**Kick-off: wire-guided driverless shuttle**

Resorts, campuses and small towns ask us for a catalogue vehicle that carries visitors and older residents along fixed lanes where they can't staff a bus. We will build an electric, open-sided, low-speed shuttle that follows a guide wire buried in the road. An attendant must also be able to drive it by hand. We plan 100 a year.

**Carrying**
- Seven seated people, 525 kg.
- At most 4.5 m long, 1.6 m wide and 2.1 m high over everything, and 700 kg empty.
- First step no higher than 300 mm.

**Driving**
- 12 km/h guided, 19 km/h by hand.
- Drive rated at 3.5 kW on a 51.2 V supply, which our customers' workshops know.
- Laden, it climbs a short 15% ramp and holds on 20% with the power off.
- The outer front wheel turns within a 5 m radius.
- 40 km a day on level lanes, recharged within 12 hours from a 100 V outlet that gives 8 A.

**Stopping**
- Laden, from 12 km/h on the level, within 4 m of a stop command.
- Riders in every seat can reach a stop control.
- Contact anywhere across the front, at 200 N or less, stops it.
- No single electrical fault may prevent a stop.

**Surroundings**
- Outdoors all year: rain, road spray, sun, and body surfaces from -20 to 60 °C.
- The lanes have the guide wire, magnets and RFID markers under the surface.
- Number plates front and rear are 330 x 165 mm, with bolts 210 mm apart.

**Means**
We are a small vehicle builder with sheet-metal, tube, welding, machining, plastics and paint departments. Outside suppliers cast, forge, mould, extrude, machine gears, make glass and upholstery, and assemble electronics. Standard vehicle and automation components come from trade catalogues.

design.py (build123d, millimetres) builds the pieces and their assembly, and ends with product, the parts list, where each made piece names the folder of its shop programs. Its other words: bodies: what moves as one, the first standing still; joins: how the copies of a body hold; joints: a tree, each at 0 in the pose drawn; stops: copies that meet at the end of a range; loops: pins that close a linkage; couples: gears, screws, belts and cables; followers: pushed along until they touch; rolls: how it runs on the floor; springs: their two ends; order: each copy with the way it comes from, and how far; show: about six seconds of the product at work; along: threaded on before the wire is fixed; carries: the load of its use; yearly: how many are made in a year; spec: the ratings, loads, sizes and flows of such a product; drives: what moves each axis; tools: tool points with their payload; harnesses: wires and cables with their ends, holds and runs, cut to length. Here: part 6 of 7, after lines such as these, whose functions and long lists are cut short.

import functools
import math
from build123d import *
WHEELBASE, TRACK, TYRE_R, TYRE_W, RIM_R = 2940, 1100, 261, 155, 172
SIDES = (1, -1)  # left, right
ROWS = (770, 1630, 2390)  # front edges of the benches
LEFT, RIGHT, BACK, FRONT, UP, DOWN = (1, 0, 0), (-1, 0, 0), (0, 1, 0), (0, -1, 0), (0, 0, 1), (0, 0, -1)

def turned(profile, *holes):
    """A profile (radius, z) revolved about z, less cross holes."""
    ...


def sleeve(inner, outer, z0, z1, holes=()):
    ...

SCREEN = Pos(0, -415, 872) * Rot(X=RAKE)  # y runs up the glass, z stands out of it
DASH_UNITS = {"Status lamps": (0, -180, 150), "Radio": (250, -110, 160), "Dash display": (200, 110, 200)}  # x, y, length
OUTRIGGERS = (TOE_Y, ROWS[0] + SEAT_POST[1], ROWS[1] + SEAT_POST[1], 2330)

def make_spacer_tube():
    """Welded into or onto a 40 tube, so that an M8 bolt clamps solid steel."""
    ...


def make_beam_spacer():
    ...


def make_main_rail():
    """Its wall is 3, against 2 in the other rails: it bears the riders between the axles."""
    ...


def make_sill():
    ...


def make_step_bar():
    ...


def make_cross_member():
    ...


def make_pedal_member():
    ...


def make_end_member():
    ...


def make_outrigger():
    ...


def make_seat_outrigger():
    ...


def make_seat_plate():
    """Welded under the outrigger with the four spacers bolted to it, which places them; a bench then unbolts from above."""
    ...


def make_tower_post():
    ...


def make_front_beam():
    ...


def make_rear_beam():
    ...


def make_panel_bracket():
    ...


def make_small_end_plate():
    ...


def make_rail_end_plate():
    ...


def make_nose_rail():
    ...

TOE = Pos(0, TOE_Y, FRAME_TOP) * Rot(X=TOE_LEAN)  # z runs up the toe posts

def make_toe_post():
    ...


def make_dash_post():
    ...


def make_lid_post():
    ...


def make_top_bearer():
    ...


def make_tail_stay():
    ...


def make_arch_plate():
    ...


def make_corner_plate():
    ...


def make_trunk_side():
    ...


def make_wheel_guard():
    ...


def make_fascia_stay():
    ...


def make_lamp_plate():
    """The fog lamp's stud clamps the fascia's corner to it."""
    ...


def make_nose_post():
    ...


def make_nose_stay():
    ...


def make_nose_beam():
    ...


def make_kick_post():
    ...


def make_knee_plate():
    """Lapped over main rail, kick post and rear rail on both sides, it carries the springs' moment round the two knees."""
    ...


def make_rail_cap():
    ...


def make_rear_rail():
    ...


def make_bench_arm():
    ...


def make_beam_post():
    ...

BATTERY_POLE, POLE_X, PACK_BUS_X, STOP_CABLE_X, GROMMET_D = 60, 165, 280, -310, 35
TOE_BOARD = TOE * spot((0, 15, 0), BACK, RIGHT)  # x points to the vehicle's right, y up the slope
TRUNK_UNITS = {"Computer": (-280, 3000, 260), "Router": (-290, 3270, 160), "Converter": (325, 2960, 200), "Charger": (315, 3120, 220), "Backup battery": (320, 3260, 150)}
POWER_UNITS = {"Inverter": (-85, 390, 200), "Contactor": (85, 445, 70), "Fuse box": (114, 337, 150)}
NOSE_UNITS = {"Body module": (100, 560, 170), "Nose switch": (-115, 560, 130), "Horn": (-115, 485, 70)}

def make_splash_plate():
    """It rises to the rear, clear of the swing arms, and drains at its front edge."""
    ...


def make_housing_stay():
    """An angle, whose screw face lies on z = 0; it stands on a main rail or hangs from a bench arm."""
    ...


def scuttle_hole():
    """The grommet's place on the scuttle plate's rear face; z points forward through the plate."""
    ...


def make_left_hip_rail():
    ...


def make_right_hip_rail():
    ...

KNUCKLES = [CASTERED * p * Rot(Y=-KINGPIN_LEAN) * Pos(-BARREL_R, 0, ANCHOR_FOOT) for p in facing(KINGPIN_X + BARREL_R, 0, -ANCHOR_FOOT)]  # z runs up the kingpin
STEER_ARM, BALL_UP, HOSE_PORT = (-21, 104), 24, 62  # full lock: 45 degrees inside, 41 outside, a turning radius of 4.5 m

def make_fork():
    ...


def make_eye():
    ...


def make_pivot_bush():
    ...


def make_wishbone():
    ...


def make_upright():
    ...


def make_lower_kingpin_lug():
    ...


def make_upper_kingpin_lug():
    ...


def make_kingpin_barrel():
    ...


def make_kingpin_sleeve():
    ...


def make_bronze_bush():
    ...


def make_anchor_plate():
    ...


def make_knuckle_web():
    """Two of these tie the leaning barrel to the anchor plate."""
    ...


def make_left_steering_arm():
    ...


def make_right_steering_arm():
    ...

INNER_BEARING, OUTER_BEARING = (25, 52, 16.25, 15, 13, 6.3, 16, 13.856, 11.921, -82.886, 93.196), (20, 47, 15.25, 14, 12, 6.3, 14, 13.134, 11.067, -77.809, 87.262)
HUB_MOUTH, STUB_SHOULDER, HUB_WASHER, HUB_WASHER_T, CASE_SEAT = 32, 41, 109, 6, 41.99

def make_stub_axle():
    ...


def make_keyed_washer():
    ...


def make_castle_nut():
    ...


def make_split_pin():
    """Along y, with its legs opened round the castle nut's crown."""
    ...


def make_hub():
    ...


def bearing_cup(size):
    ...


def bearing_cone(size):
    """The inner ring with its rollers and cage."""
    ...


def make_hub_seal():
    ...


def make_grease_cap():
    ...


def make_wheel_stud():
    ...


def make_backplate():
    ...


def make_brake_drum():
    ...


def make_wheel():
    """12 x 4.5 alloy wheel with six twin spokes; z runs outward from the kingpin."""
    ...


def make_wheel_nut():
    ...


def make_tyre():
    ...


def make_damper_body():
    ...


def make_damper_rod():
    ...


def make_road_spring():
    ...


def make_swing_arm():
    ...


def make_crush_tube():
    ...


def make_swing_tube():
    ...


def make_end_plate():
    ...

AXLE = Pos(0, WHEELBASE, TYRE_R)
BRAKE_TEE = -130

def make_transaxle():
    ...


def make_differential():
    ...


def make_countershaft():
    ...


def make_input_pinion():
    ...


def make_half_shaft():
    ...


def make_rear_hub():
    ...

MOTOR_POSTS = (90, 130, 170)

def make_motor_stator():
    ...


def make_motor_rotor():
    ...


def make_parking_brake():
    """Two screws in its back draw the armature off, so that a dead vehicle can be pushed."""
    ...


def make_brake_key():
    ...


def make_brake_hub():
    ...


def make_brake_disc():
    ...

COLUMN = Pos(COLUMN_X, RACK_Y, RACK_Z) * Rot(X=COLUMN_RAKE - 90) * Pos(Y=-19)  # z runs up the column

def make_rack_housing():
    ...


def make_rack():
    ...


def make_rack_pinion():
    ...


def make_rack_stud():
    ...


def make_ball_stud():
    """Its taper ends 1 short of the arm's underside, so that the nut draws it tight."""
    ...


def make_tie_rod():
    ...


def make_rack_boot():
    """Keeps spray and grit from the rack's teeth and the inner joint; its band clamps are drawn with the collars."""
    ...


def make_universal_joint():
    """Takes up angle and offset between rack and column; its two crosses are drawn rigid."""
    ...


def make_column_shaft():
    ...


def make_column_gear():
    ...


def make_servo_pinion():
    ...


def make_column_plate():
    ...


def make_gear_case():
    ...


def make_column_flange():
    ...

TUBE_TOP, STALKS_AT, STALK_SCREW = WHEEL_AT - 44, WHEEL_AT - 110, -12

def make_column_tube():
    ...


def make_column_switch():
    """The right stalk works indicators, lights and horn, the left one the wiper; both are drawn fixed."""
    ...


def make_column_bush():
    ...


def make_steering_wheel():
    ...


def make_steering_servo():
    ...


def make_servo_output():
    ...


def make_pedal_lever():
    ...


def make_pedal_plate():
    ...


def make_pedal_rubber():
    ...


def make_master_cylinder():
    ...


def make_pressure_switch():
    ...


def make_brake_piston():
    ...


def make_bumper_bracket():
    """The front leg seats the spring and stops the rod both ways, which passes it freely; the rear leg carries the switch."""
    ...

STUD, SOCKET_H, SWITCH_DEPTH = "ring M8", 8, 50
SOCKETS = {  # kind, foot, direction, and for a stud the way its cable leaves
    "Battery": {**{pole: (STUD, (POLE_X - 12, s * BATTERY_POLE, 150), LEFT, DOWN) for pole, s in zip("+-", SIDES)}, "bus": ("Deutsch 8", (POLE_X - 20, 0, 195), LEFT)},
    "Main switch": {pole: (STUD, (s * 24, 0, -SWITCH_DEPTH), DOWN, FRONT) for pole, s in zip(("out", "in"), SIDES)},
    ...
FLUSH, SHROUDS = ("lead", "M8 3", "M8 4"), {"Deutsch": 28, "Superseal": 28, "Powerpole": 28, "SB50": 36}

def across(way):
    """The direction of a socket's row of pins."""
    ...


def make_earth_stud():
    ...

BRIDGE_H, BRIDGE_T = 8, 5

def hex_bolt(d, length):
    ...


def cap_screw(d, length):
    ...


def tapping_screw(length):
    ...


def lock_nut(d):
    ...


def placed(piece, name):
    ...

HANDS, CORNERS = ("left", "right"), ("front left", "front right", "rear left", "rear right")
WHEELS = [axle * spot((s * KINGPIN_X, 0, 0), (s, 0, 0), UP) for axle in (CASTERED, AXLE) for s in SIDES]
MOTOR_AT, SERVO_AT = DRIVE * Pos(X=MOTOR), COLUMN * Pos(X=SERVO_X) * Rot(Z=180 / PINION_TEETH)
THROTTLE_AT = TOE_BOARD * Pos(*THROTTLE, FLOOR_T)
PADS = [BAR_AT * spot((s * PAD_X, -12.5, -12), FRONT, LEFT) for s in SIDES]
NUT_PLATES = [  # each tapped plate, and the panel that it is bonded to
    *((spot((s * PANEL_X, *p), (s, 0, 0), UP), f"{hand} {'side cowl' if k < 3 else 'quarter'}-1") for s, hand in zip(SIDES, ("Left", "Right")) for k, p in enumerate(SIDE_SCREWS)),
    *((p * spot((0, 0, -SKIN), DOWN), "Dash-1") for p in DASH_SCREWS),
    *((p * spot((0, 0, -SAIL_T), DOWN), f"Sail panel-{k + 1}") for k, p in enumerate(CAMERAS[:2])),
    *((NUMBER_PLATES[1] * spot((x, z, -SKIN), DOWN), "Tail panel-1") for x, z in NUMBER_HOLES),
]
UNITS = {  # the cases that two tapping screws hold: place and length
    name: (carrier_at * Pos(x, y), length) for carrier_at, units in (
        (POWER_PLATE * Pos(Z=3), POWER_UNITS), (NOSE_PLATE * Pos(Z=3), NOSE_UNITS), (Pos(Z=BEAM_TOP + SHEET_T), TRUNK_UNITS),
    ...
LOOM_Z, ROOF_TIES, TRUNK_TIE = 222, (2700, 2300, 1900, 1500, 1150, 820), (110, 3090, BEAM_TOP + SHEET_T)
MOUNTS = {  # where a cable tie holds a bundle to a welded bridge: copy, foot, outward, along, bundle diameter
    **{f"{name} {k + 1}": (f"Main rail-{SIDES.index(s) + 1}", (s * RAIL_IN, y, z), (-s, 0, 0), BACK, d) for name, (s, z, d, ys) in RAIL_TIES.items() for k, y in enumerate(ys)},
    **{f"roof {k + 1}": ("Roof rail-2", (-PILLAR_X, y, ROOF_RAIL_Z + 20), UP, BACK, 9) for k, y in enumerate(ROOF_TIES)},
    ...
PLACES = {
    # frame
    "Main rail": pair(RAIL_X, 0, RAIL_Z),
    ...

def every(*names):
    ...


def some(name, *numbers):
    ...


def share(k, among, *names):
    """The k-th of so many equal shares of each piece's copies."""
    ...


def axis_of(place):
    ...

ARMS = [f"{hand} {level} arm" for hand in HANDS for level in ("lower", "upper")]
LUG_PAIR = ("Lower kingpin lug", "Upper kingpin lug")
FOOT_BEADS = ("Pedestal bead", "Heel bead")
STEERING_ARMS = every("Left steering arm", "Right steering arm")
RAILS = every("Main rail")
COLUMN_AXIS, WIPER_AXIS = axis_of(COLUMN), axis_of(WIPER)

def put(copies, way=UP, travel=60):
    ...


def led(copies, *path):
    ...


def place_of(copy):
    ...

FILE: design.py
def along(copies, travel=30, sense=1):
    """Steps that bring copies in along their own z axes, the left ones and the right ones apart."""
    ways = {}
    for copy in every(copies) if isinstance(copies, str) else copies:
        place = place_of(copy)
        ways.setdefault((place.position.X < 0, *(sense * v + 0 for v in axis_of(place))), []).append(copy)
    return [put(group, way, travel) for (_, *way), group in ways.items()]


def sideways(copies, travel=60):
    """Steps that bring left and right copies in from their own sides."""
    copies = every(copies) if isinstance(copies, str) else copies
    return [put(copies[::2], LEFT, travel), put(copies[1::2], RIGHT, travel)]


def group(name, first, *steps):
    return {"group": name, "steps": [{"put": first}, *steps]}


def bolted(*numbers):
    return [*along(some("Pivot bolt", *numbers), 70), *along(some("Pivot nut", *numbers), 14)]


def screwed(*numbers):
    return [*along(some("Panel washer", *numbers), 55), *along(some("Panel screw", *numbers), 55)]


def mounts(*names):
    """Steps that set the tie bridges onto these pieces."""
    return [put([f"Tie bridge-{k + 1}"], out, 10) for k, (on, _, out, *_) in enumerate(MOUNTS.values()) if on.rpartition("-")[0] in names]


def backed(panel, *steps):
    """A panel with its nut plates, built aside."""
    return group(panel, [panel], *along([f"Nut plate-{k + 1}" for k, (_, on) in enumerate(NUT_PLATES) if on == panel], 15), *steps)


def units(*names, travel=15):
    return along(some("Unit screw", *(2 * list(UNITS).index(name) + n for name in names for n in (1, 2))), travel)


FRAME_STEPS = [
    {"put": RAILS}, put(every("Cross member", "Pedal member", "End member", "Outrigger", "Seat outrigger")), put(every("Spacer tube")[4:28]), *sideways("Sill"), *sideways("Step bar"),
    *along([*every("Fork")[:8], *some("Fork", 11, 12, 15)]), put("Bumper bracket"), put(every("Tower post", "Toe post", "Nose post", "Kick post")),
    put(every("Front beam", "Nose beam", "Rear rail")), put([*every("Nose stay"), "Edge bearer-3"], FRONT), *along(some("Fork", 9, 10, 13, 14, 18, 19)), put("Column plate", BACK),
    put(some("Knee plate", 1, 2), LEFT), put(some("Knee plate", 3, 4), RIGHT), *along("Rail cap"), put("Seat plate", DOWN),
    put(every("Beam post", "Bench arm", "Dash post", "Nose rail")), put("Rear beam"), put("Lid post"), put("Tail stay", BACK), *along("Panel bracket"), *along([*every("Spacer tube")[:4], *every("Spacer tube")[28:], *every("Beam spacer")], 45),
    put(every("Small end plate")[:4]), put(some("Small end plate", 5, 6), FRONT), put([*some("Small end plate", 7, 8), *every("Rail end plate")], BACK),
    put(every("Top bearer", "Fascia stay", "Arch plate", "Corner plate")), put("Lamp plate", FRONT), put("Wheel guard", DOWN), put("Earth stud"), put("Trunk side"),
    *sideways(every("Left hip rail", "Right hip rail"), 300), *sideways("Housing stay"), put("Splash plate", BACK),
    *mounts("Main rail", "Rear rail", "Knee plate", "Rail cap", "Cross member", "End member", "Pedal member", "Front beam", "Rear beam", "Nose post", "Nose beam"),
    *(led([house], (s * 4, 0, 0), (0, 0, -50), (0, -110, 0), (s * 500, 0, 0)) for s, house in zip(SIDES, every("Left wheel house", "Right wheel house"))), *along("House screw"),
]
FRONT_AXLE_STEPS = [step for k, (s, hand) in enumerate(zip(SIDES, HANDS)) for out, up in [((s, 0, 0), Vector(axis_of(KNUCKLES[k])))] for step in (
    *(step for n in (2 * k, 2 * k + 1) for step in (
        group(ARMS[n], [f"Wishbone-{n + 1}"], put(every("Eye")[3 * n:3 * n + 3], UP, 30), *along(every("Pivot bush")[3 * n:3 * n + 3], 50)), put(["@" + ARMS[n]], out, 120),
        led(some("Pivot bolt", 2 * n + 1), (0, 75, 0), (-s * 100, 0, 0), (0, 500, 0)), *along(some("Pivot bolt", 2 * n + 2), 70), *along(some("Pivot nut", 2 * n + 1, 2 * n + 2), 14))),
    group(f"{hand} upright", share(k, 2, "Upright"), put(share(k, 2, *LUG_PAIR), out)), put([f"@{hand} upright"], out), *bolted(20 + 3 * k, 21 + 3 * k),
    group(f"{hand} knuckle", share(k, 2, "Anchor plate"), put(share(k, 2, "Stub axle"), out), put(share(k, 2, "Knuckle web"), (-s, 0, 0)), put(share(k, 2, "Kingpin barrel"), (-s, 0, 0)),
          put([STEERING_ARMS[k]], up), *along(share(k, 2, "Bronze bush")), put(share(k, 2, "Kingpin sleeve"), up, 170)),
    put([f"@{hand} knuckle"], KNUCKLES[k].x_axis.direction), put(share(k, 2, "Kingpin"), up, 210), put(share(k, 2, "Kingpin nut"), -up, 35), put(share(k, 4, "Backplate"), out, 120), put(share(k, 4, "Backplate bolt"), out, 80),
    group(f"{hand} hub", share(k, 2, "Hub"), put(share(k, 2, "Wheel stud"), (-s, 0, 0), 100), put(share(k, 2, "Inner hub cup", "Inner hub cone"), (-s, 0, 0)),
          put(share(k, 2, "Hub seal"), (-s, 0, 0)), put(share(k, 2, "Outer hub cup", "Outer hub cone"), out)),
    put([f"@{hand} hub"], out, 100), put(share(k, 2, "Keyed washer"), out), put(share(k, 2, "Castle nut"), out), put(share(k, 2, "Split pin"), -WHEELS[k].y_axis.direction, 35), put(share(k, 2, "Grease cap"), out))]
REAR_AXLE_STEPS = [
    # The brake hub is pressed on while the shaft's drive end stands on an anvil, 28 across, so the motor's bearings carry none of the force.
    group("motor", every("Motor rotor", "Motor stator"), put("Brake key", MOTOR_AT.x_axis.direction, 10), put("Brake hub", LEFT, 35)),
    group("drive unit", every("Transaxle", "Differential", "Countershaft", "Input pinion", "Half shaft"), put(["@motor"], LEFT, 30), *along("Motor bolt"),
          put(every("Parking brake", "Brake disc"), LEFT, 35), *along("Brake bolt", 75)),
    group("rear axle", every("Swing arm"), put("Swing tube"), *mounts("Swing tube"), put("Crush tube"), put(some("Fork", 16, 17)), put(every("End plate"), FRONT), put(some("Eye", 13, 14), FRONT), *along(some("Pivot bush", 13, 14), 50),
          put(["@drive unit"], UP, 100), *along("Axle bolt", 85), *along(share(1, 2, "Backplate"), 120), *along(share(1, 2, "Backplate bolt"), 80), *along("Rear hub", 70), *along("Hub washer", 35), *along("Hub nut")),
    put(["@rear axle"], DOWN, 300), *bolted(11, 12),
    *(step for k, corner in enumerate(CORNERS) for step in (
        group(f"{corner} strut", share(k, 4, "Damper body"), *along(share(k, 4, "Road spring"), 130), *along(share(k, 4, "Damper rod"), 120)),
        led([f"@{corner} strut"], (-36 * SIDES[k], 0, 0), (0, -200, 0)) if k < 2 else put([f"@{corner} strut"], BACK, 100))),
    *bolted(9, 10, 13, 14, 16, 17, 22, 25),
]
CONTROL_STEPS = [
    led("Floor", (0, 0, 150), (0, -95, 0), (0, 0, 100), (0, -65, 0), (1300, 0, 0)), *mounts("Floor"), *along("Floor screw"), put(every("Grommet", "Filler plug"), UP, 12),
    group("pedal", every("Pedal lever"), put(["Eye-15"], LEFT), *along("Pedal plate"), put(["Pivot bush-15"], LEFT), *along("Pedal rubber")), led(["@pedal"], (0, -50, 0), (-140, 0, 0), (0, 0, 600)), *bolted(15),
    put(every("Master cylinder", "Brake piston"), DOWN, 100), *along("Pressure switch"), put(every("Brake actuator", "Actuator rod"), DOWN, 100), *along("Hanger bolt", 65), *(led([copy], (0, 0, 20), (0, 100, 0)) for copy in every("Hanger nut")),
    led("Toe board", Vector(axis_of(TOE_BOARD)) * 64, Vector(axis_of(TOE)) * 205, (0, 300, 300)), *along("Toe screw"), put("Column seal", RIGHT, 200),
    group("scuttle", every("Scuttle plate"), *along("Scuttle grommet", 12)), put(["@scuttle"]), *along("Scuttle screw"),
    group("rack", every("Rack housing", "Rack", "Rack pinion"), *(put(share(k, 2, "Tie rod", "Rack stud", "Ball stud", "Rack boot"), way, 30) for k, way in enumerate((LEFT, RIGHT)))),
    led(["@rack"], (0, 0, 36), (0, 40, 0), (1100, 0, 0)), *along("Rack bolt", 65), *along("Rack nut", 15), *along("Ball nut", 16),
    led("Universal joint", Vector(COLUMN_AXIS) * 35, (-140, 0, 0), (0, -900, 0)), *along("Column shaft", 300), led("Joint pin", (-100, 0, 0), (0, -900, 0)),
    led(every("Steering servo", "Servo output"), Vector(COLUMN_AXIS) * -95, (-140, 0, 0), (0, -900, 0)), *along("Servo screw"), *along("Servo pinion", 40), *along("Pinion pin", 30, -1),
    *along("Column gear", 460), *along(["Cross pin-1"], 45), *along("Case dowel"),
    group("gear case", every("Gear case"), put(every("Column bearing inner", "Column bearing outer"), [-v for v in COLUMN_AXIS])), put(["@gear case"], COLUMN_AXIS, 470),
    group("column jacket", every("Column flange"), *along("Column tube"), *along("Column bush")), put(["@column jacket"], COLUMN_AXIS, 420), *along("Case screw", 65),
]
ELECTRIC_STEPS = [
    put(every("Throttle base", "Throttle treadle"), axis_of(THROTTLE_AT)), *units("Throttle"),
    led("Power plate", (0, 24, 0), (-1000, 0, 0)), *along("Nose plate", 20), *(led(share(k, 4, "Plate screw"), (0, 40, 0), (s * 60, 0, 0), (0, 0, 500)) for k, s in enumerate(SIDES)), *along(share(1, 2, "Plate screw"), 15),
    group("trunk floor", every("Trunk floor"), put("Standoff", DOWN, 15)), put(["@trunk floor"]), *along("Trunk screw"), put("Floor seal"), put(every("Tie mount", "Cable entry")), put("Control board"), *along("Board screw"),
    *(led(name, (0, 100, 0), (-PLACES[name][0].position.X, 0, 0), (0, 0, 600)) for name in reversed(POWER_UNITS)), *along([*every(*TRUNK_UNITS, "Body module", "Horn", "Guide sensor"), "Ethernet switch-1"], 20), *units(*POWER_UNITS, travel=130), *units(*NOSE_UNITS, *TRUNK_UNITS), *along("Guide screw"),
    group("bumper", every("Bumper carrier"), *along(every("Bumper rod", "Weld nut")), put("Bumper arm", BACK), put("Bumper beam", DOWN), *along(some("Eye", 16, 17)), *along(some("Pivot bush", 16, 17), 50), *along("Bumper spring", 120)),
    led(["@bumper"], (0, -12, 0), (0, -26, -12), (0, 0, -106), (0, -200, 0)), *bolted(18, 19), *along("Rod washer", 5), *along("Rod screw", 13), put(some("Switch nut", 3, 4)),
    *(step for k, hand in enumerate(HANDS) for step in (group(f"{hand} switch", share(k, 2, "Bumper switch", "Switch plunger"), put([f"Switch nut-{k + 1}"], FRONT, 70)), led([f"@{hand} switch"], (0, 65, 0), (0, 0, 100), (0, -55, 0), (SIDES[k] * 500, 0, 0)))),
    put("Battery"), *along("Battery bolt", 70), *along("Battery nut"), *along("Floor sensor", 20), *units("Magnet sensor", "Tag reader"), put("Stereo camera", UP, 40), *along(some("Camera screw", 1, 2)),
]
CABIN_STEPS = [
    {"put": every(*FOOT_BEADS), "in_place": "poured"},
    group("heel panel", every("Heel panel"), *along("Main switch", 40, -1), *along("Main switch nut")), put(["@heel panel"], FRONT, 220), put("Pedestal", UP, 300), *along(every("Terminal boot", "Conduit boot")),
    put("Power cover", RIGHT, 1000), *along("Power cover screw", 15),
    *(step for k in (0, 1) for step in (
        group(f"seat frame {k + 1}", share(k, 2, "Seat foot"), *(put(share(k, 2, name)) for name in ("Seat post", "Seat arm", "Seat bearer", "Side bar", "Centre post", "Back rod", "Back bar", "Grab rail")),
              put(share(k, 3, "Edge bearer")), *along(share(k, 2, "Stop shelf")), *sideways(share(k, 2, "Rail link")), *sideways(share(k, 2, "Hip loop")), *sideways(share(k, 2, "Hip gusset")),
              *along(share(k, 2, "Loop screw"), 40), *along(share(k, 2, "Loop nut")), *along(share(k, 2, "Square cap", "Round cap"), 14)),
        put([f"@seat frame {k + 1}"], UP, 300))),
    put("Seat bolt", UP, 500), put(every("Front mat", "Middle mat", "Rear mat"), UP, 10),
    backed("Dash-1"), put(["@Dash-1"], UP, 200), *screwed(1, 2), put(every(*DASH_UNITS)), *along("Dash screw"),
    *along("Column switch", 140), *along("Column switch screw", 15), *along("Steering wheel", 50), *along(["Cross pin-2"], 35),
    group("roof frame", every("Foot plate"), put(every("Front pillar", "Rear pillar")), put("Roof rail"), *sideways("Grab tube"), put("Screen flange", axis_of(SCREEN)), put(every("Front header", "Rear header", "Roof bow")), put("Shelf bar", BACK), *sideways("Cover block"),
          *mounts("Roof rail", "Rear pillar", "Front header")),
    put(["@roof frame"], UP, 400), *(led([f"Foot bolt-{k}"], (0, 0, 62), (100 if k < 3 else -100, 0, 0)) for k in range(1, 5)), *(led([copy], (0, 0, 62), (0, 100, 0)) for copy in every("Foot bolt")[4:]), led(every("Foot nut")[:4], (0, 0, -18), (0, -400, 0)), *along(every("Foot nut")[4:]),
    put(["Ethernet switch-2"]), *units("Roof switch"), put("Bulkhead", FRONT), *along("Bulkhead screw"), *(led([copy], (0, -30, 400), (1200, 0, 0)) for copy in some("Seat pan", 1, 2)), led(["Seat pan-3"], (0, -30, 330), (1200, 0, 0)), *along("Pan washer"), *along("Pan screw"),
    *(put([copy], UP, 400 if k < 2 else 330) for k, copy in enumerate(every("Seat board"))), put("Cushion", (0, -0.06, 1), 90), put("Rear backrest", FRONT),
    *along("Pad board"), *along("Pad screw", 35), *along("Back pad"), {"put": every("Rail padding"), "in_place": "opened"},
    *(put(share(k, 2, "Stop box", "Stop button"), axis_of(PADS[0]), 100) for k in (0, 1)), *along("Stop screw", 15),
]
SIDE_PANELS = every("Left side cowl", "Right side cowl", "Left quarter", "Right quarter")
THROUGH_ARCH = ((0, 165), (0, 180), (-105, 0), (125, 0), (0, 165), (-60, 370))  # from each side screw back and down to its wheel arch
BODY_STEPS = [
    put("Lidar bracket"), led("Bracket screw", (0, 0, -45), (0, -300, 0)), put("Front camera", BACK, 30), *along("Front camera screw"), put("AI camera", DOWN, 20),
    group("grille", every("Grille"), put("Grille bracket", BACK)), put(["@grille"]), *along(some("Nose screw", 3, 4)),
    group("cowl", every("Cowl"), put("Cowl bracket", BACK)), put(["@cowl"], UP, 30), *along(some("Nose screw", 1, 2)),
    *(put(every(*(f"{hand} {part}" for part in ("headlamp", "lamp lens", "indicator", "light guide", "lamp bezel", "projector"))), FRONT, 150) for hand in ("Left", "Right")), led("Lamp screw", (0, 0, -45), (0, -300, 0)),
    group("screen", every("Windscreen", "Screen surround"), put(every("Wiper motor", "Wiper spindle"), [-v for v in WIPER_AXIS], 70), *along("Wiper nut", 45)), put(["@screen"], axis_of(SCREEN), 60),
    put(every("Wiper arm", "Idler arm", "Wiper blade"), WIPER_AXIS, 35), *along("Spindle nut", 15), put(every("Lidar", "Lidar window")), *along("Lidar screw"),
    *map(backed, every("Sail panel")), *sideways(["@Sail panel-1", "@Sail panel-2"]), *sideways("Quarter light"),
    *(backed(panel, *along(share(k, 2, "Mirror plate"))) for k, panel in enumerate(SIDE_PANELS)), *sideways(["@" + panel for panel in SIDE_PANELS], 100),
    *(led([copy], (-s * 60, 0, 0), (0, back, -down), (s * 300, 0, 0)) for k, s in enumerate(SIDES) for copy, (back, down) in zip(every("Side screw")[k::2], THROUGH_ARCH)),
    group("fascia", every("Fascia"), put("Lamp ledge"), put("Ledge spacer"), put("Left corner strap", RIGHT, 20), put("Right corner strap", LEFT, 20)), put(["@fascia"], FRONT, 200), *along("Ledge screw", 20),
    *sideways(every("Left wing", "Right wing", "Left rear wing", "Right rear wing")), *along("Side marker"), *sideways(every("Left mirror", "Right mirror", "Mirror foot")), *along("Mirror screw"), *along("Mirror glass"),
    put("Left slit trim", (1, -1, 0)), put("Right slit trim", (-1, -1, 0)), *sideways(["Left kick cap-1", "Right kick cap-1", "Right kick cap-2", "Left kick cap-2"]),
    *along("Fog lamp", 70), led(some("Lamp nut", 1, 2), (0, 130, 0), (0, 0, -500)), *along("Camera mask"), *along("Fascia washer"), *along("Fascia screw"),
    put("Bumper shell", FRONT, 170), *along("Shell screw"), put(["Number plate-1"], FRONT), *along("Number screw"), *sideways("Step cover", 90), *along("Step washer"), *along("Step screw"), put("Step tread", UP, 10),
    led("Window seal", (0, 0, 3), (0, 60, 0)), put("Board cover", UP, 120), *along("Cover screw"), put("Parcel shelf", UP, 140), *along("Shelf screw"), *along("Pillar trim", 40), *along("Trim screw"), *along("Pillar cover"),
    backed("Tail panel-1", *along(every("Tail lamp", "Reversing lamp", "Plate lamp", "Charge inlet")), *along([*every("Lamp nut")[2:], "Inlet nut-1"])), put(["@Tail panel-1"], BACK), put("Tail beam", BACK), *screwed(3, 4, 5, 6),
    put(["Rear bumper-1", "Number plate-2"], BACK), *along(every("Rear bumper screw", "Rear number screw")),
    group("trunk lid", every("Trunk lid"), put("Lid seal", DOWN)), put(["@trunk lid"]), *screwed(7, 8), put(every("Rear curtain", "Curtain zip"), BACK, 200), *along("Rear curtain screw"), *along("Camera"), *along("Side camera screw"), *along(every("Camera screw")[2:]),
    put("Bow pad"), group("roof", every("Roof"), put(every("Roof strap", "Brow panel"), DOWN), put("Roof tail"), put("Roof bracket", DOWN)), put(["@roof"], UP, 200),
    *(led(screws[k::2], (-s * 100, 0, 0), (0, 0, -300), (0, back, 0), (s * 400, 0, 0)) for name in ("Roof washer", "Roof screw") for screws, back in ((every(name)[:6], 50), (every(name)[6:], -700)) for k, s in enumerate(SIDES)),
    put(every("GPS aerial", "Mobile aerial")),
    *(led(every("Short curtain", "Long curtain")[k::2], (0, 0, -5), (s * 200, 0, 0)) for k, s in enumerate(SIDES)), *along("Curtain screw", 150), {"put": every("Curtain strap"), "in_place": "tied"},
]
WHEEL_STEPS = [
    *along("House plug", 12), *sideways("Wheel tub", 280), *along("Tub washer", 180), *along("Tub screw", 190), put("Mud flap", DOWN, 170),
    *(led([copy], Vector(axis_of(place_of(copy))) * 22, (0, 0, -150)) for copy in every("Flap washer", "Flap screw", "Flap nut")),
    *along("Brake drum", 110), *(step for k, corner in enumerate(CORNERS) for step in (group(f"{corner} wheel", share(k, 4, "Wheel"), *along(share(k, 4, "Tyre"), 170)), put([f"@{corner} wheel"], axis_of(WHEELS[k]), 160))), *along("Wheel nut", 40),
]


# ---------------------------------------------------------------- wiring
# Mains, 8 A at 100 V: inlet in the tail, fused in the charger; its earth goes on from the charger's case to a stud of its own on the frame.
# 51.2 V: two 25.6 V packs in series, each fused at its pole; main switch, 150 A fuse, contactor, inverter (70 A, 160 peak), motor (85 A a phase, 225 peak); fused branches to the converter (12 A), the charger (12 A) and the steering servo (8 A).
# 12 V, 50 A: converter, set to 13.6 V to float the backup battery, whose leads bear the whole load; the key switches its fused outputs to the computer (10 A), router (1 A), control board (7 A) and body module (14 A; 25 for the 0.4 s of a brake stroke).
# The control board drives the contactor, the brake actuator's release, the steering servo's torque enable, the parking brake (4.4 A to lift it, then chopped to its rating), and the tail, reversing and plate lamps.
# Both stop buttons, both bumper switches and the charger's interlock have one contact in each of two test-pulsed loops, A on plus and B on ground. Each loop keeps a force-guided relay in by its own contact; only the key's reset, with both dropped, pulls them in again.
# When either opens, the contactor drops and the actuator applies all four drums with 800 N (50 bar: 0.30 g laden, 0.53 g empty, 2.2 s from 19 km/h). The steering stays live and the parking brake lifted for 3.5 s by a delay relay; the processor keeps the steering live beyond that while the wheels turn.
# CAN: computer, control board, inverter (which reads the motor's encoder), both packs, floor sensors, body module; from there steering servo, brake actuator, guide sensor and display.
# The body module drives the front lamps, horn, wiper, status lamps and radio, and reads the column switch, the throttle and the brake pressure switch, which lights the stop lamps and cuts traction. LiDAR and cameras take power and data over Ethernet.
def end(copy, by, at, out, row=None):
    """A harness end, from the piece's own coordinates."""
    place = place_of(copy)
    ways = {key: [round(v, 4) for v in (place * Pos(way)).position - place.position] for key, way in (("out", out), ("row", row)) if way}
    return {"on": copy, "by": by, "at": [round(v, 2) for v in (place * Pos(at)).position], **ways}


def plug(copy, socket="lead", after=None):
    """after: a later step than its harness's, at which it is plugged in."""
    kind, at, way, *leaves = SOCKETS[copy.rpartition("-")[0]][socket]
    mouth = Vector(at) + Vector(way) * (0 if kind in FLUSH else SOCKET_H)
    return end(copy, kind, mouth, leaves[0], way) if leaves else end(copy, kind, mouth, way, across(way)) | {"keyed": "coding and label"} | ({"after": after} if after else {})


def angled(end, way):
    return end | {"exit": list(way)}


def header(ref):
    return {"board": "Control board-1", "ref": ref}


HOLDS = {name: {"tie": f"Tie bridge-{k + 1}", "at": list(Vector(at) + Vector(out) * (BRIDGE_H + 0.5 + d / 2)), "along": list(way)} for k, (name, (_, at, out, way, d)) in enumerate(MOUNTS.items())}
HOLDS |= {"column": {"tie": "Column tube-1", "at": list((COLUMN * Pos(0, -23, STALKS_AT - 130)).position), "along": COLUMN_AXIS},
          "axle": {"tie": "Transaxle-1", "at": [170, WHEELBASE + 22, TYRE_R + 22], "along": LEFT}, "nose breakout": {"at": [-150, -150, 340], "along": UP},
          "dash breakout": {"at": [120, -200, 700], "along": UP}, "chassis breakout": {"at": [40, -45, 370], "along": UP}, "trunk": {"tie": "Tie mount-1", "at": list(Vector(TRUNK_TIE) + (0, 0, 9)), "along": BACK}}


def harness(name, after, ends, runs, cables=(), wires=(), braided=0):
    """braided: so many of the first runs are covered."""
    holds = {stop: HOLDS[stop] for run in runs for stop in run if isinstance(stop, str) and stop not in ends}
    return {"name": name, "after": after, "ends": ends, "holds": holds, "runs": [{"via": run, "cover": "braid"} for run in runs[:braided]] + runs[braided:], "cables": list(cables), "wires": list(wires)}


def cable(kind, a, b, nets, amps, first=(1, 1)):
    """A cable whose cores lie on pins in turn, from the first ones at its two ends."""
    colours = ("red", "black", "white", "blue", "green", "yellow", "brown", "grey")
    return {"kind": kind, "from": a, "to": b, "cores": [[net, str(first[0] + k), str(first[1] + k), colours[k], amps if k < 2 else 0.1] for k, net in enumerate(nets.split())]}


def bus(a, b, first=(1, 1), size="0.5", amps=0.5):
    return cable(f"4x{size} screened twisted-pair cable", a, b, "VB GND CANH CANL", amps, first)


def data(a, b):
    return {"kind": "Cat6 screened slim cable", "d": 4.5, "from": a, "to": b, "amps": 0.6}


def stop_loop(channel, pin, colour):
    """One channel from the board through all five contacts and back; it takes that pin and the next at each plug."""
    stops = ["loops", "interlock", "stop2", "stop1", "bumper1", "bumper2", "loops"]
    nets = [f"FEED_{channel}", *(f"{channel}{k}" for k in range(1, 5)), f"LOOP_{channel}"]
    return [[net, f"{a}.{pin + (a != 'loops')}", f"{b}.{pin + (b == 'loops')}", f"0.5 mm2 {colour}", 0.1] for net, a, b in zip(nets, stops, stops[1:])]


def heavy(name, after, a, b, run, net, colour, amps=85, conduit=False):
    via = ["a", *run, "b"]
    single = harness(name, after, {"a": plug(*a), "b": plug(*b)}, [via], wires=[[net, "a.1", "b.1", f"35 mm2 flex {colour}", amps]])
    return single | {"runs": [{"via": via, "cover": "conduit 13"}]} if conduit else single


def patch(name, after, a, b, run):
    return harness(name, after, {"a": plug(*a), "b": plug(*b)}, [["a", *run, "b"]], [data("a", "b")])


def hose(name, a, b, run, after="Hanger nut-4"):
    return harness(name, after, {"a": a, "b": b}, [["a", *run, "b"]], [{"kind": "braided PTFE brake hose", "d": 6.5, "from": "a", "to": "b"}])


def banjo(number, s):
    return end(f"Backplate-{number}", "fitting", (0, s * (HOSE_PORT + 8), 5), (0, s * 0.6, -0.8))


def axle_tee(at, out):
    return {"on": "Transaxle-1", "by": "fitting", "at": list((AXLE * Pos(BRAKE_TEE, 0, 44) * Pos(at)).position), "out": out}


POWERED, BUS_ORDER = "Battery nut-4", ("inverter", "pack2", "tags", "pack1", "magnets", "body")
HARNESSES = [
    heavy("Pack link", POWERED, ("Battery-1", "+"), ("Battery-2", "-"), [325, (165, 960, 280), (172, 1010, 245), "link 1", 222, "link 2", 222, "link 3", 325, (172, 1650, 245), (165, 1700, 280)], "MID", "orange", conduit=True),
    heavy("Pack minus", POWERED, ("Battery-1", "-"), ("Fuse box-1", "in-"),
          [390, (165, 840, 280), (178, 860, 220), (188, 920, 215), "minus 1", 277, "minus 2", 277, "minus 3", 277, "minus 4", 277, "minus 5", 250, "minus end", 410, (40, 2470, 225), (-80, 2555, 225)], "B-", "black", conduit=True),

    heavy("Pack plus", "@heel panel", ("Battery-2", "+"), ("Main switch-1", "in"),
          [325, (165, 1820, 280), (172, 1870, 245), "plus 1", 202, "plus 2", 235, (160, 2270, 260), "plus across", 220, (-50, 2260, 240), "plus end", 300, (-125, 2470, 255), "to switch", 495, (-400, 2545, 245), (-454, 2500, 235), (-454, 2470, 280)], "B+", "orange", conduit=True),
    heavy("Switch link", "@heel panel", ("Main switch-1", "out"), ("Fuse box-1", "in+"), [405, (-406, 2470, 280), (-375, 2495, 235), "from switch", 170, (-160, 2570, 240)], "ON+", "orange", conduit=True),
    heavy("Fuse link", POWERED, ("Fuse box-1", "out+"), ("Contactor-1", "in"), [200, (-145, 2597, 360), (-185, 2597, 403), (-145, 2597, 446)], "FUSED", "orange", 70),
    heavy("Inverter plus", POWERED, ("Contactor-1", "out"), ("Inverter-1", "+"), [200, (-62, 2597, 495), (-18, 2597, 532), (27, 2597, 495)], "DC+", "orange", 70),
    heavy("Inverter minus", POWERED, ("Fuse box-1", "out-"), ("Inverter-1", "-"), [200, (-52, 2597, 275), (-10, 2597, 240), (33, 2597, 280)], "B-", "black", 70),
    *(heavy(f"Phase {phase}", POWERED, ("Inverter-1", phase), ("Motor stator-1", phase), [290, (x, 2660, 470)], phase, "orange") for phase, x in zip("UVW", MOTOR_POSTS)),
    harness("Encoder", POWERED, {"a": plug("Inverter-1", "encoder"), "b": plug("Motor stator-1", "encoder")}, [["a", 305, (160, 2600, 550), (185, 2670, 500), "b"]], [cable("6x0.34 screened flex cable", "a", "b", "+5V 0V A B T1 T2", 0.1)]),
    harness("48 V feeds", POWERED, {"f1": plug("Fuse box-1", "converter"), "f2": plug("Fuse box-1", "charger"), "converter": plug("Converter-1", "in"), "charger": plug("Charger-1", "out")},
            [["f1", 245, (-160, 2580, 525), "feeds", 445, (-150, 2800, 555), (20, 2870, 590), "feed window", 165, (85, 2905, 760), "converter"], ["f2", 235, (-185, 2580, 520), "feeds"], ["feed window", 350, (60, 2950, 820), (80, 3060, 800), "charger"]],
            [cable("2x2.5 cable", "f1", "converter", "CONV B-", 12), cable("2x2.5 cable", "f2", "charger", "CHARGE B-", 12)]),
    harness("Trunk supply", POWERED, {"converter": plug("Converter-1", "trunk"), "computer": plug("Computer-1", "supply"), "router": plug("Router-1", "supply"), "board": header("J1")},
            [["converter", 150, (125, 3020, 738), "trunk", 240, (90, 3135, 790), (78, 3183, 812), "board"], ["converter", 320, "computer"], ["trunk", 455, (60, 3145, 735), (-100, 3155, 735), (-125, 3280, 740), "router"]],
            wires=[[net, f"converter.{2 * k + pin}", f"{unit}.{pin}", f"{size} mm2 {colour}", amps] for k, (unit, size, amps) in enumerate((("computer", 1.5, 10), ("router", 0.75, 1), ("board", 1, 7)))
                   for pin, net, colour in ((1, "+12V", "red"), (2, "GND", "black"))], braided=3),
    harness("Backup", POWERED, {"a": plug("Converter-1", "backup"), "b": plug("Backup battery-1", "poles")}, [["a", 320, (385, 3110, 890), "b"]], wires=[["+12V", "a.1", "b.1", "10 mm2 flex red", 30], ["GND", "a.2", "b.2", "10 mm2 flex black", 30]], braided=1),
    harness("Mains", "Panel screw-6", {"inlet": plug("Charge inlet-1"), "charger": plug("Charger-1", "mains")}, [["inlet", 190, "charger"]],
            [{"kind": "3x1.5 rubber mains cable", "from": "inlet", "to": "charger", "cores": [["L", "1", "1", "brown", 8], ["N", "2", "2", "blue", 8], ["PE", "3", "3", "green-yellow", 0]]}]),
    harness("Earth", POWERED, {"a": plug("Charger-1", "earth"), "b": plug("Earth stud-1")}, [["a", 145, "b"]], wires=[["PE", "a.1", "b.1", "2.5 mm2 flex green-yellow"]]),
    harness("Computer bus", POWERED, {"a": header("J3"), "b": plug("Computer-1", "bus")}, [["a", 305, (-35, 3183, 814), (-30, 3080, 805), "b"]], [bus("a", "b")]),
    patch("Router link", POWERED, ("Computer-1", "router"), ("Router-1", "data"), [250, (-65, 3120, 778), (-110, 3180, 765), (-120, 3235, 755)]),
    harness("Main loom", POWERED,
            {"board": header("J2"), "loops": header("J6"), "converter": plug("Converter-1", "front"), "computer": plug("Computer-1", "nose"), "brake": plug("Parking brake-1", "coil"), "contactor": plug("Contactor-1", "coil"), "inverter": plug("Inverter-1", "bus"),
             "fuse": angled(plug("Fuse box-1", "steering"), DOWN), "tags": plug("Floor sensor-2", "bus", "Floor sensor-2"), "magnets": plug("Floor sensor-1", "bus", "Floor sensor-1"), "servo": plug("Steering servo-1", "supply"),
             "feed": plug("Body module-1", "feed"), "body": plug("Body module-1", "bus"), "switch": angled(plug("Ethernet switch-1", "uplink"), FRONT), "release": plug("Brake actuator-1", "release"),
             **{f"stop{k}": plug(f"Stop box-{k}", after="Stop screw-4") for k in (1, 2)}, **{f"bumper{k}": plug(f"Bumper switch-{k}") for k in (1, 2)},
             "enable": plug("Steering servo-1", "enable"), "key": plug("Dash display-1", "key", "Dash display-1"), "wake": plug("Converter-1", "key"), "interlock": plug("Charger-1", "interlock"), "pack1": plug("Battery-1", "bus"), "pack2": plug("Battery-2", "bus")},
            [["board", 500, (35, 3183, 814), (0, 2960, 830), "window", 365, (-50, 2890, 580), (-150, 2840, 520), "kick", 505, (-187, 2690, 508), (-190, 2645, 440), (-200, 2645, 310), (-190, 2575, 232), "knee", 275, "rail 1", 272, "rail 2", 272, "rail 3", 272, "rail 4",
              272, "rail 5", 272, "rail 6", 272, "rail 7", 247, "rail 8", 272, "rail 9", 315, (-170, -110, 240), "nose breakout", 365, (-90, -170, 470), (20, -160, 515), "feed"],
             ["window", 315, (20, 2940, 790), "converter"], ["window", 150, (-45, 2915, 770), "computer"], ["kick", 465, (-110, 2830, 520), (-20, 2875, 590), (60, 2870, 660), "brake lead", 395, (205, 2900, 650), (280, 2890, 620), (310, 2830, 520), "brake"],
             ["kick", 280, (-150, 2660, 530), (-95, 2590, 550), "contactor"], ["kick", 355, (-130, 2680, 520), (-20, 2620, 560), "inverter"], ["fuse", 190, (-168, 2585, 245), "knee"],
             ["rail 2", 245, "tags"], ["rail 5", 295, "magnets"], ["rail 8", 510, (-150, 250, 260), (-60, 200, 480), "servo"], ["rail 8", 575, (-160, 250, 270), (-70, 225, 520), "enable"],
             ["nose breakout", 410, (-100, -190, 500), (10, -190, 555), "body"], ["nose breakout", 315, (-195, -145, 500), "switch"],
             ["rail 9", 655, (-100, -110, 240), (150, -200, 300), "bumper1"], ["rail 9", 425, (-185, -130, 250), (-195, -220, 310), "bumper2"],
             *([f"stop{k + 1}", length, (0, y + 500, 680), (0, y + 485, 590), (-10, y + 440, 555), (-40, y + 385, 525), (-200, y + 290, 480), (-305, y + 200, 370), (STOP_CABLE_X, y + 190, 280), (-290, y + 205, 205), (-215, y + 235, 192), hold]
               for k, (y, hold, length) in enumerate(zip(ROWS, ("rail 5", "rail 2"), (1315, 1270)))),
             ["loops", 500, (8, 3183, 814), (-15, 2960, 835), "window"], ["rail 8", 385, (-150, 240, 205), (-60, 165, 190), "release"],
             ["window", 290, (20, 2935, 775), "wake"], ["window", 390, (10, 2960, 800), (90, 3090, 790), "interlock"], ["nose breakout", 595, (-130, -170, 560), (-60, -130, 740), "key lead", 360, (120, 110, 800), "key"],
             *([f"pack{k + 1}", 665, (255, y + 20, 440), (PACK_BUS_X, y + BATTERY_POLE, 280), (265, y + 60, 200), (190, y + 50, 190), (90, y + 40, 240), f"pack {k + 1}", length, (-130, y + 70, 255), hold]
               for k, (y, hold, length) in enumerate(zip(OUTRIGGERS[1:], ("rail 5", "rail 2"), (330, 285))))],
            [cable("2x4 cable", "converter", "feed", "+12V GND", 12), cable("2x1.5 cable", "fuse", "servo", "STEER B-", 8), data("computer", "switch"),
             bus("board", "inverter"), *(bus(a, b, (5, 1)) for a, b in zip(BUS_ORDER, BUS_ORDER[1:])),
             cable("2x0.5 cable", "board", "contactor", "SAFE MAIN", 0.6, (7, 1)), cable("2x0.5 cable", "contactor", "release", "SAFE MAIN", 0.1, (3, 1)),
             cable("2x0.75 flex cable", "board", "brake", "HOLD PARK", 4.4, (9, 1)), cable("2x0.34 cable", "board", "enable", "VB TORQUE", 0.1, (5, 1))],
            [*stop_loop("A", 1, "yellow"), *stop_loop("B", 3, "violet"),
             *([net, a, b, "0.5 mm2 white", 0.1] for net, a, b in (("KEY+", "wake.1", "key.1"), ("KEY", "key.2", "wake.2"), ("VL", "loops.5", "key.3"), ("RESET", "key.4", "loops.6")))], braided=24),
    harness("Front chassis", POWERED,
            {"body": plug("Body module-1", "chassis"), "guide": plug("Guide sensor-1"), "actuator": plug("Brake actuator-1"), "servo": plug("Steering servo-1", "bus"), "throttle": plug("Throttle base-1"), "brake": plug("Pressure switch-1")},
            [["body", 53, "chassis breakout", 445, (25, -110, 215), "guide"], ["chassis breakout", 315, (90, 10, 240), "actuator"], ["chassis breakout", 290, (25, 20, 300), "pedals", 205, "throttle"],
             ["chassis breakout", 515, (10, 10, 315), (-10, 130, 330), (-20, 200, 480), "servo"], ["pedals", 290, (-50, 340, 255), "pressure", 225, (-65, 545, 220), "brake"]],
            [bus("body", "guide"), bus("body", "actuator", (5, 1), "1", 4), bus("body", "servo", (9, 1)), cable("3x0.34 screened cable", "body", "throttle", "+5V 0V PEDAL", 0.1, (13, 1)), cable("2x0.34 cable", "body", "brake", "BRAKING GND", 0.1, (16, 1))]),
    harness("Front lamps", "Fascia screw-2", {"body": plug("Body module-1", "lamps"), "head1": plug("Left headlamp-1"), "head2": plug("Right headlamp-1"), "fog1": plug("Fog lamp-1"), "fog2": plug("Fog lamp-2"), "horn": plug("Horn-1")},
            [["body", 310, (60, -280, 640), "left post", 260, (210, -305, 670), (290, -300, 730), "head1"], ["left post", 360, (215, -310, 645), (400, -345, 630), "fog1"],
             ["body", 365, (-10, -280, 640), "right post", 260, (-210, -305, 670), (-290, -300, 730), "head2"], ["right post", 360, (-215, -310, 645), (-400, -345, 630), "fog2"], ["body", 405, (0, -150, 590), (-40, -110, 430), (-85, -70, 385), "horn"]],
            [cable("2x0.5 cable", "body", "horn", "HORN GND", 1.5, (11, 1))] + [lead for k in (1, 2) for lead in (cable("3x0.5 cable", "body", f"head{k}", f"HEAD GND TURN{k}", 2, (5 * k - 4, 1)), cable("2x0.5 cable", "body", f"fog{k}", "FOG GND", 0.5, (5 * k - 1, 1)))]),
    harness("Dash", "Dash display-1", {"body": plug("Body module-1", "dash"), "wiper": plug("Wiper motor-1"), "status": plug("Status lamps-1"), "radio": plug("Radio-1"), "display": plug("Dash display-1"), "marker1": plug("Side marker-1"), "marker2": plug("Side marker-2")},
            [["body", 150, "dash breakout", 275, "status"], ["dash breakout", 295, "radio"], ["body", 415, (80, -260, 630), (30, -305, 790), "wiper"], ["dash breakout", 250, (110, -140, 765), "scuttle", 290, (160, 100, 800), "display"],
             ["scuttle", 375, (180, 70, 715), "left beam", 168, (500, 55, 690), "marker1"], ["scuttle", 580, (20, 70, 715), "right beam", 168, (-500, 55, 690), "marker2"]],
            [cable("3x0.75 cable", "body", "wiper", "WIPE GND PARKED", 2.5), cable("4x0.34 cable", "body", "status", "AUTO GND REMOTE FAULT", 0.3, (4, 1)), cable("2x0.5 cable", "body", "radio", "RADIO GND", 1.3, (8, 1)),
             bus("body", "display", (10, 1)), *(cable("2x0.34 cable", "body", f"marker{k}", f"TURN{k} GND", 0.1, (12 + 2 * k, 1)) for k in (1, 2))]),
    harness("Column switch", "Column switch screw-2", {"switch": plug("Column switch-1"), "body": plug("Body module-1", "stalks")},
            [["switch", 135, "column", 460, (200, 330, 755), (200, 260, 725), tuple(scuttle_hole().position), (185, 130, 760), "stalks", 96, "body"]], [cable("8x0.25 cable", "switch", "body", "0V LEFT RIGHT SIDELIGHT DIPPED FOG_ON HOOT WIPE_ON", 0.1)]),
    harness("Nose sensors", "Lidar screw-1", {"p1": plug("Ethernet switch-1", "port 3"), "p2": plug("Ethernet switch-1", "port 4"), "lidar": plug("Lidar-1"), "camera": plug("Front camera-1")},
            [["p1", 385, (-95, -110, 705), "nose beam", 305, (-72, -450, 682), (-78, -487, 725), (-72, -500, 790), "lidar"], ["p2", 380, (-68, -110, 705), "nose beam", 320, (0, -440, 670), (72, -472, 690), (78, -495, 735), "camera"]], [data("p1", "lidar"), data("p2", "camera")]),
    patch("Stereo link", "Lidar screw-1", ("Ethernet switch-1", "port 2"), ("Stereo camera-1", "data"), [425, (-125, -100, 690), (-90, -260, 610)]),
    harness("Tail lamps", POWERED, {"board": header("J4"), **{f"lamp{k}": plug(f"Tail lamp-{k}", after="Panel screw-6") for k in (1, 2)},
                                    "reversing": plug("Reversing lamp-1", after="Panel screw-6"), "plate": plug("Plate lamp-1", after="Panel screw-6")},
            [["board", 730, (65, 3290, 812), (60, 3183, 814), (70, 3130, 845), (150, 3170, 862), (380, 3345, 862), "lamp1"], ["board", 790, (40, 3290, 812), (-5, 3183, 814), (-20, 3130, 845), (-110, 3170, 862), (-380, 3345, 862), "lamp2"],
             ["board", 770, (35, 3290, 812), (-18, 3183, 814), (-40, 3135, 830), (-130, 3180, 835), (-385, 3335, 790), "reversing"], ["board", 545, (55, 3290, 812), (48, 3183, 814), (35, 3135, 845), (15, 3200, 865), (0, 3320, 862), "plate"]],
            [*(cable("4x0.34 cable", "board", f"lamp{k}", f"VB TAIL STOP TURN{k}", 0.5, (4 * k - 3, 1)) for k in (1, 2)),
             cable("2x0.34 cable", "board", "reversing", "VB BACK", 0.4, (9, 1)), cable("2x0.34 cable", "board", "plate", "VB TAIL", 0.1, (11, 1))]),
    harness("Roof loom", "Ethernet switch-2",
            {"link": plug("Computer-1", "roof"), "video": plug("Computer-1", "camera"), "gnss": plug("Computer-1", "aerial"), "lte": plug("Router-1", "aerial"),
             "switch": plug("Ethernet switch-2", "uplink"), **{name: plug(copy, after="Mobile aerial-1") for name, copy in (("camera", "Camera-4"), ("gps", "GPS aerial-1"), ("mobile", "Mobile aerial-1"))}},
            [["link", 240, (-510, 2915, 830), "pillar foot", 522, "pillar head", 360, (-543, 2890, 1610), (-543, 2860, 1665), (-525, 2790, 1688), "roof 1", 402, "roof 2", 402, "roof 3", 402, "roof 4", 352, "roof 5", 332, "roof 6", 330, (-470, 680, 1684), "switch"],
             ["video", 250, (-510, 2945, 830), "pillar foot"], ["gnss", 300, (-500, 3000, 820), "pillar foot"], ["lte", 510, (-480, 3180, 770), (-515, 2980, 860), "pillar foot"],
             ["pillar head", 840, (-543, 2905, 1610), (-540, 2930, 1675), (-440, 2990, 1685), (-260, 3030, 1665), (-80, 3080, 1640), "camera"],
             ["roof 1", 600, (-440, 2620, 1715), (-80, 2600, 1745), "mobile"], ["roof 3", 705, (-440, 1720, 1715), (-80, 1610, 1745), "gps"]],
            [data("link", "switch"), data("video", "camera"), *({"kind": "coax RG174", "d": 2.8, "from": a, "to": b} for a, b in (("gnss", "gps"), ("lte", "mobile")))], braided=1),
    patch("Right camera", "Camera screw-6", ("Ethernet switch-2", "port 1"), ("Camera-2",), [505, (-300, 750, 1660), (-400, 650, 1610), (-450, 480, 1572)]),
    patch("AI camera", "Camera screw-6", ("Ethernet switch-2", "port 2"), ("AI camera-1",), [425, (-200, 750, 1645), (-110, 640, 1595)]),
    patch("Left camera", "Camera screw-6", ("Ethernet switch-2", "port 3"), ("Camera-1",), [575, (-120, 775, 1690), (150, 700, 1665), "header", 345, (420, 600, 1610), (455, 480, 1572)]),
    patch("Cabin camera", "Camera screw-6", ("Ethernet switch-2", "port 4"), ("Camera-3",), [390, (-100, 745, 1700), (100, 660, 1715)]),
    hose("Left brake", plug("Master cylinder-1", "left"), banjo(1, 1), [385, (30, 470, 218), "left hose", 505, (70, -90, 275), "left arch", 330, (380, -190, 285)]),
    hose("Right brake", plug("Master cylinder-1", "right"), banjo(2, -1), [455, (-20, 480, 218), "right hose", 500, (-70, -90, 275), "right arch", 330, (-380, -190, 285)]),
    hose("Rear brake", plug("Master cylinder-1", "rear", "Hanger nut-4"), axle_tee((0, -15, 0), FRONT), [180, "hose 7", 260, "hose 6", 260, "hose 5", 260, "hose 4", 260, "hose 3", 260, "hose 2", 260, "hose 1", 502, (165, 2420, 195), (140, 2570, 190), (90, 2648, 189), "swing", 400, (-85, 2692, 172), (-120, 2755, 200), (-130, 2830, 280)], "@rear axle"),
    hose("Left axle pipe", axle_tee((0, 15, 0), BACK), banjo(3, -1), [385, (-90, 3020, 305), (0, 3050, 300), (80, 3010, 290), "axle", 345, (330, 2985, 285), (410, 3040, 270)]),
    hose("Right axle pipe", axle_tee((-15, 0, 0), RIGHT), banjo(4, 1), [375, (-260, 2960, 305), (-400, 3040, 275)]),
]

if __name__ == "__main__":
    assembly = Compound(children=[
        *placed(make_main_rail(), "Main rail"),  # Main rail
        *placed(make_sill(), "Sill"),  # Sill
        *placed(make_step_bar(), "Step bar"),  # Step bar
        *placed(make_cross_member(), "Cross member"),  # Cross member
        *placed(make_pedal_member(), "Pedal member"),  # Pedal member
        *placed(make_end_member(), "End member"),  # End member
        *placed(make_outrigger(), "Outrigger"),  # Outrigger
        *placed(make_seat_outrigger(), "Seat outrigger"),  # Seat outrigger
        *placed(make_seat_plate(), "Seat plate"),  # Seat plate
        *placed(make_tower_post(), "Tower post"),  # Tower post
        *placed(make_front_beam(), "Front beam"),  # Front beam
        *placed(make_rear_beam(), "Rear beam"),  # Rear beam
        *placed(make_spacer_tube(), "Spacer tube"),  # Spacer tube
        *placed(make_beam_spacer(), "Beam spacer"),  # Beam spacer
        *placed(make_panel_bracket(), "Panel bracket"),  # Panel bracket
        *placed(make_top_bearer(), "Top bearer"),  # Top bearer
        *placed(make_tail_stay(), "Tail stay"),  # Tail stay
        *placed(make_fascia_stay(), "Fascia stay"),  # Fascia stay
        *placed(make_lamp_plate(), "Lamp plate"),  # Lamp plate
        *placed(make_arch_plate(), "Arch plate"),  # Arch plate
        *placed(make_corner_plate(), "Corner plate"),  # Corner plate
        *placed(make_trunk_side(), "Trunk side"),  # Trunk side
        *placed(make_wheel_guard(), "Wheel guard"),  # Wheel guard
        *placed(make_housing_stay(), "Housing stay"),  # Housing stay
        *placed(make_earth_stud(), "Earth stud"),  # Earth stud
        *placed(make_end_plate(), "End plate"),  # End plate
        *placed(make_small_end_plate(), "Small end plate"),  # Small end plate
        *placed(make_rail_end_plate(), "Rail end plate"),  # Rail end plate
        *placed(make_nose_rail(), "Nose rail"),  # Nose rail
        *placed(make_toe_post(), "Toe post"),  # Toe post
        *placed(make_dash_post(), "Dash post"),  # Dash post
        *placed(make_lid_post(), "Lid post"),  # Lid post
        *placed(make_nose_post(), "Nose post"),  # Nose post
        *placed(make_nose_stay(), "Nose stay"),  # Nose stay
        *placed(make_nose_beam(), "Nose beam"),  # Nose beam
        *placed(make_kick_post(), "Kick post"),  # Kick post
        *placed(make_knee_plate(), "Knee plate"),  # Knee plate
        *placed(make_rail_cap(), "Rail cap"),  # Rail cap
        *placed(make_splash_plate(), "Splash plate"),  # Splash plate
        *placed(make_rear_rail(), "Rear rail"),  # Rear rail
        *placed(make_bench_arm(), "Bench arm"),  # Bench arm
        *placed(make_left_hip_rail(), "Left hip rail"),  # Left hip rail
        *placed(make_right_hip_rail(), "Right hip rail"),  # Right hip rail
        *placed(make_beam_post(), "Beam post"),  # Beam post
        *placed(make_fork(), "Fork"),  # Fork
        *placed(make_bumper_bracket(), "Bumper bracket"),  # Bumper bracket
        *placed(make_column_plate(), "Column plate"),  # Column plate
        *placed(make_wishbone(), "Wishbone"),  # Wishbone
        *placed(make_eye(), "Eye"),  # Eye
        *placed(make_pivot_bush(), "Pivot bush"),  # Pivot bush
        *placed(cap_screw(10, 65), "Pivot bolt"),  # Pivot bolt
        *placed(lock_nut(10), "Pivot nut"),  # Pivot nut
        *placed(make_upright(), "Upright"),  # Upright
        *placed(make_lower_kingpin_lug(), "Lower kingpin lug"),  # Lower kingpin lug
        *placed(make_upper_kingpin_lug(), "Upper kingpin lug"),  # Upper kingpin lug
        *placed(make_kingpin_barrel(), "Kingpin barrel"),  # Kingpin barrel
        *placed(make_bronze_bush(), "Bronze bush"),  # Bronze bush
        *placed(make_kingpin_sleeve(), "Kingpin sleeve"),  # Kingpin sleeve
        *placed(cap_screw(12, 200), "Kingpin"),  # Kingpin
        *placed(lock_nut(12), "Kingpin nut"),  # Kingpin nut
        *placed(make_anchor_plate(), "Anchor plate"),  # Anchor plate
        *placed(make_knuckle_web(), "Knuckle web"),  # Knuckle web
        *placed(make_left_steering_arm(), "Left steering arm"),  # Left steering arm
        *placed(make_right_steering_arm(), "Right steering arm"),  # Right steering arm
        *placed(make_stub_axle(), "Stub axle"),  # Stub axle
        *placed(make_hub(), "Hub"),  # Hub
        *placed(bearing_cup(INNER_BEARING), "Inner hub cup"),  # Inner hub cup
        *placed(bearing_cone(INNER_BEARING), "Inner hub cone"),  # Inner hub cone
        *placed(bearing_cup(OUTER_BEARING), "Outer hub cup"),  # Outer hub cup
        *placed(bearing_cone(OUTER_BEARING), "Outer hub cone"),  # Outer hub cone
        *placed(make_hub_seal(), "Hub seal"),  # Hub seal
        *placed(make_grease_cap(), "Grease cap"),  # Grease cap
        *placed(make_keyed_washer(), "Keyed washer"),  # Keyed washer
        *placed(make_castle_nut(), "Castle nut"),  # Castle nut
        *placed(make_split_pin(), "Split pin"),  # Split pin
        *placed(sleeve(17, 28, 0, HUB_WASHER_T), "Hub washer"),  # Hub washer
        *placed(lock_nut(16), "Hub nut"),  # Hub nut
        *placed(make_wheel_stud(), "Wheel stud"),  # Wheel stud
        *placed(make_backplate(), "Backplate"),  # Backplate
        *placed(hex_bolt(8, 12), "Backplate bolt"),  # Backplate bolt
        *placed(make_brake_drum(), "Brake drum"),  # Brake drum
        *placed(make_wheel(), "Wheel"),  # Wheel
        *placed(make_tyre(), "Tyre"),  # Tyre
        *placed(make_wheel_nut(), "Wheel nut"),  # Wheel nut
        *placed(make_damper_body(), "Damper body"),  # Damper body
        *placed(make_damper_rod(), "Damper rod"),  # Damper rod
        *placed(make_road_spring(), "Road spring"),  # Road spring
        *placed(make_swing_arm(), "Swing arm"),  # Swing arm
        *placed(make_crush_tube(), "Crush tube"),  # Crush tube
        *placed(make_swing_tube(), "Swing tube"),  # Swing tube
        *placed(make_transaxle(), "Transaxle"),  # Transaxle
        *placed(make_differential(), "Differential"),  # Differential
        *placed(make_countershaft(), "Countershaft"),  # Countershaft
        *placed(make_input_pinion(), "Input pinion"),  # Input pinion
        *placed(make_half_shaft(), "Half shaft"),  # Half shaft
        *placed(make_rear_hub(), "Rear hub"),  # Rear hub
        *placed(hex_bolt(10, 80), "Axle bolt"),  # Axle bolt
        *placed(make_motor_stator(), "Motor stator"),  # Motor stator
        *placed(make_motor_rotor(), "Motor rotor"),  # Motor rotor
        *placed(hex_bolt(6, 18), "Motor bolt"),  # Motor bolt
        *placed(make_parking_brake(), "Parking brake"),  # Parking brake
        *placed(make_brake_disc(), "Brake disc"),  # Brake disc
        *placed(make_brake_hub(), "Brake hub"),  # Brake hub
        *placed(make_brake_key(), "Brake key"),  # Brake key
        *placed(cap_screw(6, 70), "Brake bolt"),  # Brake bolt
        *placed(make_rack_housing(), "Rack housing"),  # Rack housing
        *placed(make_rack(), "Rack"),  # Rack
        *placed(make_rack_pinion(), "Rack pinion"),  # Rack pinion
        *placed(hex_bolt(8, 60), "Rack bolt"),  # Rack bolt
        *placed(lock_nut(8), "Rack nut"),  # Rack nut
        *placed(make_rack_stud(), "Rack stud"),  # Rack stud
        *placed(make_ball_stud(), "Ball stud"),  # Ball stud
        *placed(lock_nut(12), "Ball nut"),  # Ball nut
        *placed(make_tie_rod(), "Tie rod"),  # Tie rod
        *placed(make_rack_boot(), "Rack boot"),  # Rack boot
        *placed(make_universal_joint(), "Universal joint"),  # Universal joint
        *placed(sleeve(3.6, 6.04, 0, 40), "Joint pin"),  # Joint pin
        *placed(make_column_shaft(), "Column shaft"),  # Column shaft
        *placed(sleeve(3.6, 6.04, 0, 32), "Cross pin"),  # Cross pin
        *placed(sleeve(2.4, 4.04, 0, 24), "Pinion pin"),  # Pinion pin
        *placed(make_column_gear(), "Column gear"),  # Column gear
        *placed(make_servo_pinion(), "Servo pinion"),  # Servo pinion
        *placed(make_steering_servo(), "Steering servo"),  # Steering servo
        *placed(make_servo_output(), "Servo output"),  # Servo output
        *placed(cap_screw(5, 16), "Servo screw"),  # Servo screw
        *placed(make_gear_case(), "Gear case"),  # Gear case
        *placed(turned([(0, 0), (2, 0), (2.5, 0.5), (2.5, 15.5), (2, 16), (0, 16)]), "Case dowel"),  # Case dowel
        *placed(sleeve(20, 27, 0, 12), "Column bearing inner"),  # Column bearing inner
        *placed(sleeve(27.4, 42, 0, 12), "Column bearing outer"),  # Column bearing outer
        *placed(make_column_flange(), "Column flange"),  # Column flange
        *placed(make_column_tube(), "Column tube"),  # Column tube
        *placed(cap_screw(6, 65), "Case screw"),  # Case screw
        *placed(make_column_bush(), "Column bush"),  # Column bush
        *placed(make_column_switch(), "Column switch"),  # Column switch
        *placed(tapping_screw(9.5), "Column switch screw"),  # Column switch screw
        *placed(make_steering_wheel(), "Steering wheel"),  # Steering wheel
        *placed(make_pedal_lever(), "Pedal lever"),  # Pedal lever
        *placed(make_pedal_plate(), "Pedal plate"),  # Pedal plate
        *placed(make_pedal_rubber(), "Pedal rubber"),  # Pedal rubber
        *placed(make_master_cylinder(), "Master cylinder"),  # Master cylinder
        *placed(make_brake_piston(), "Brake piston"),  # Brake piston
        *placed(make_pressure_switch(), "Pressure switch"),  # Pressure switch
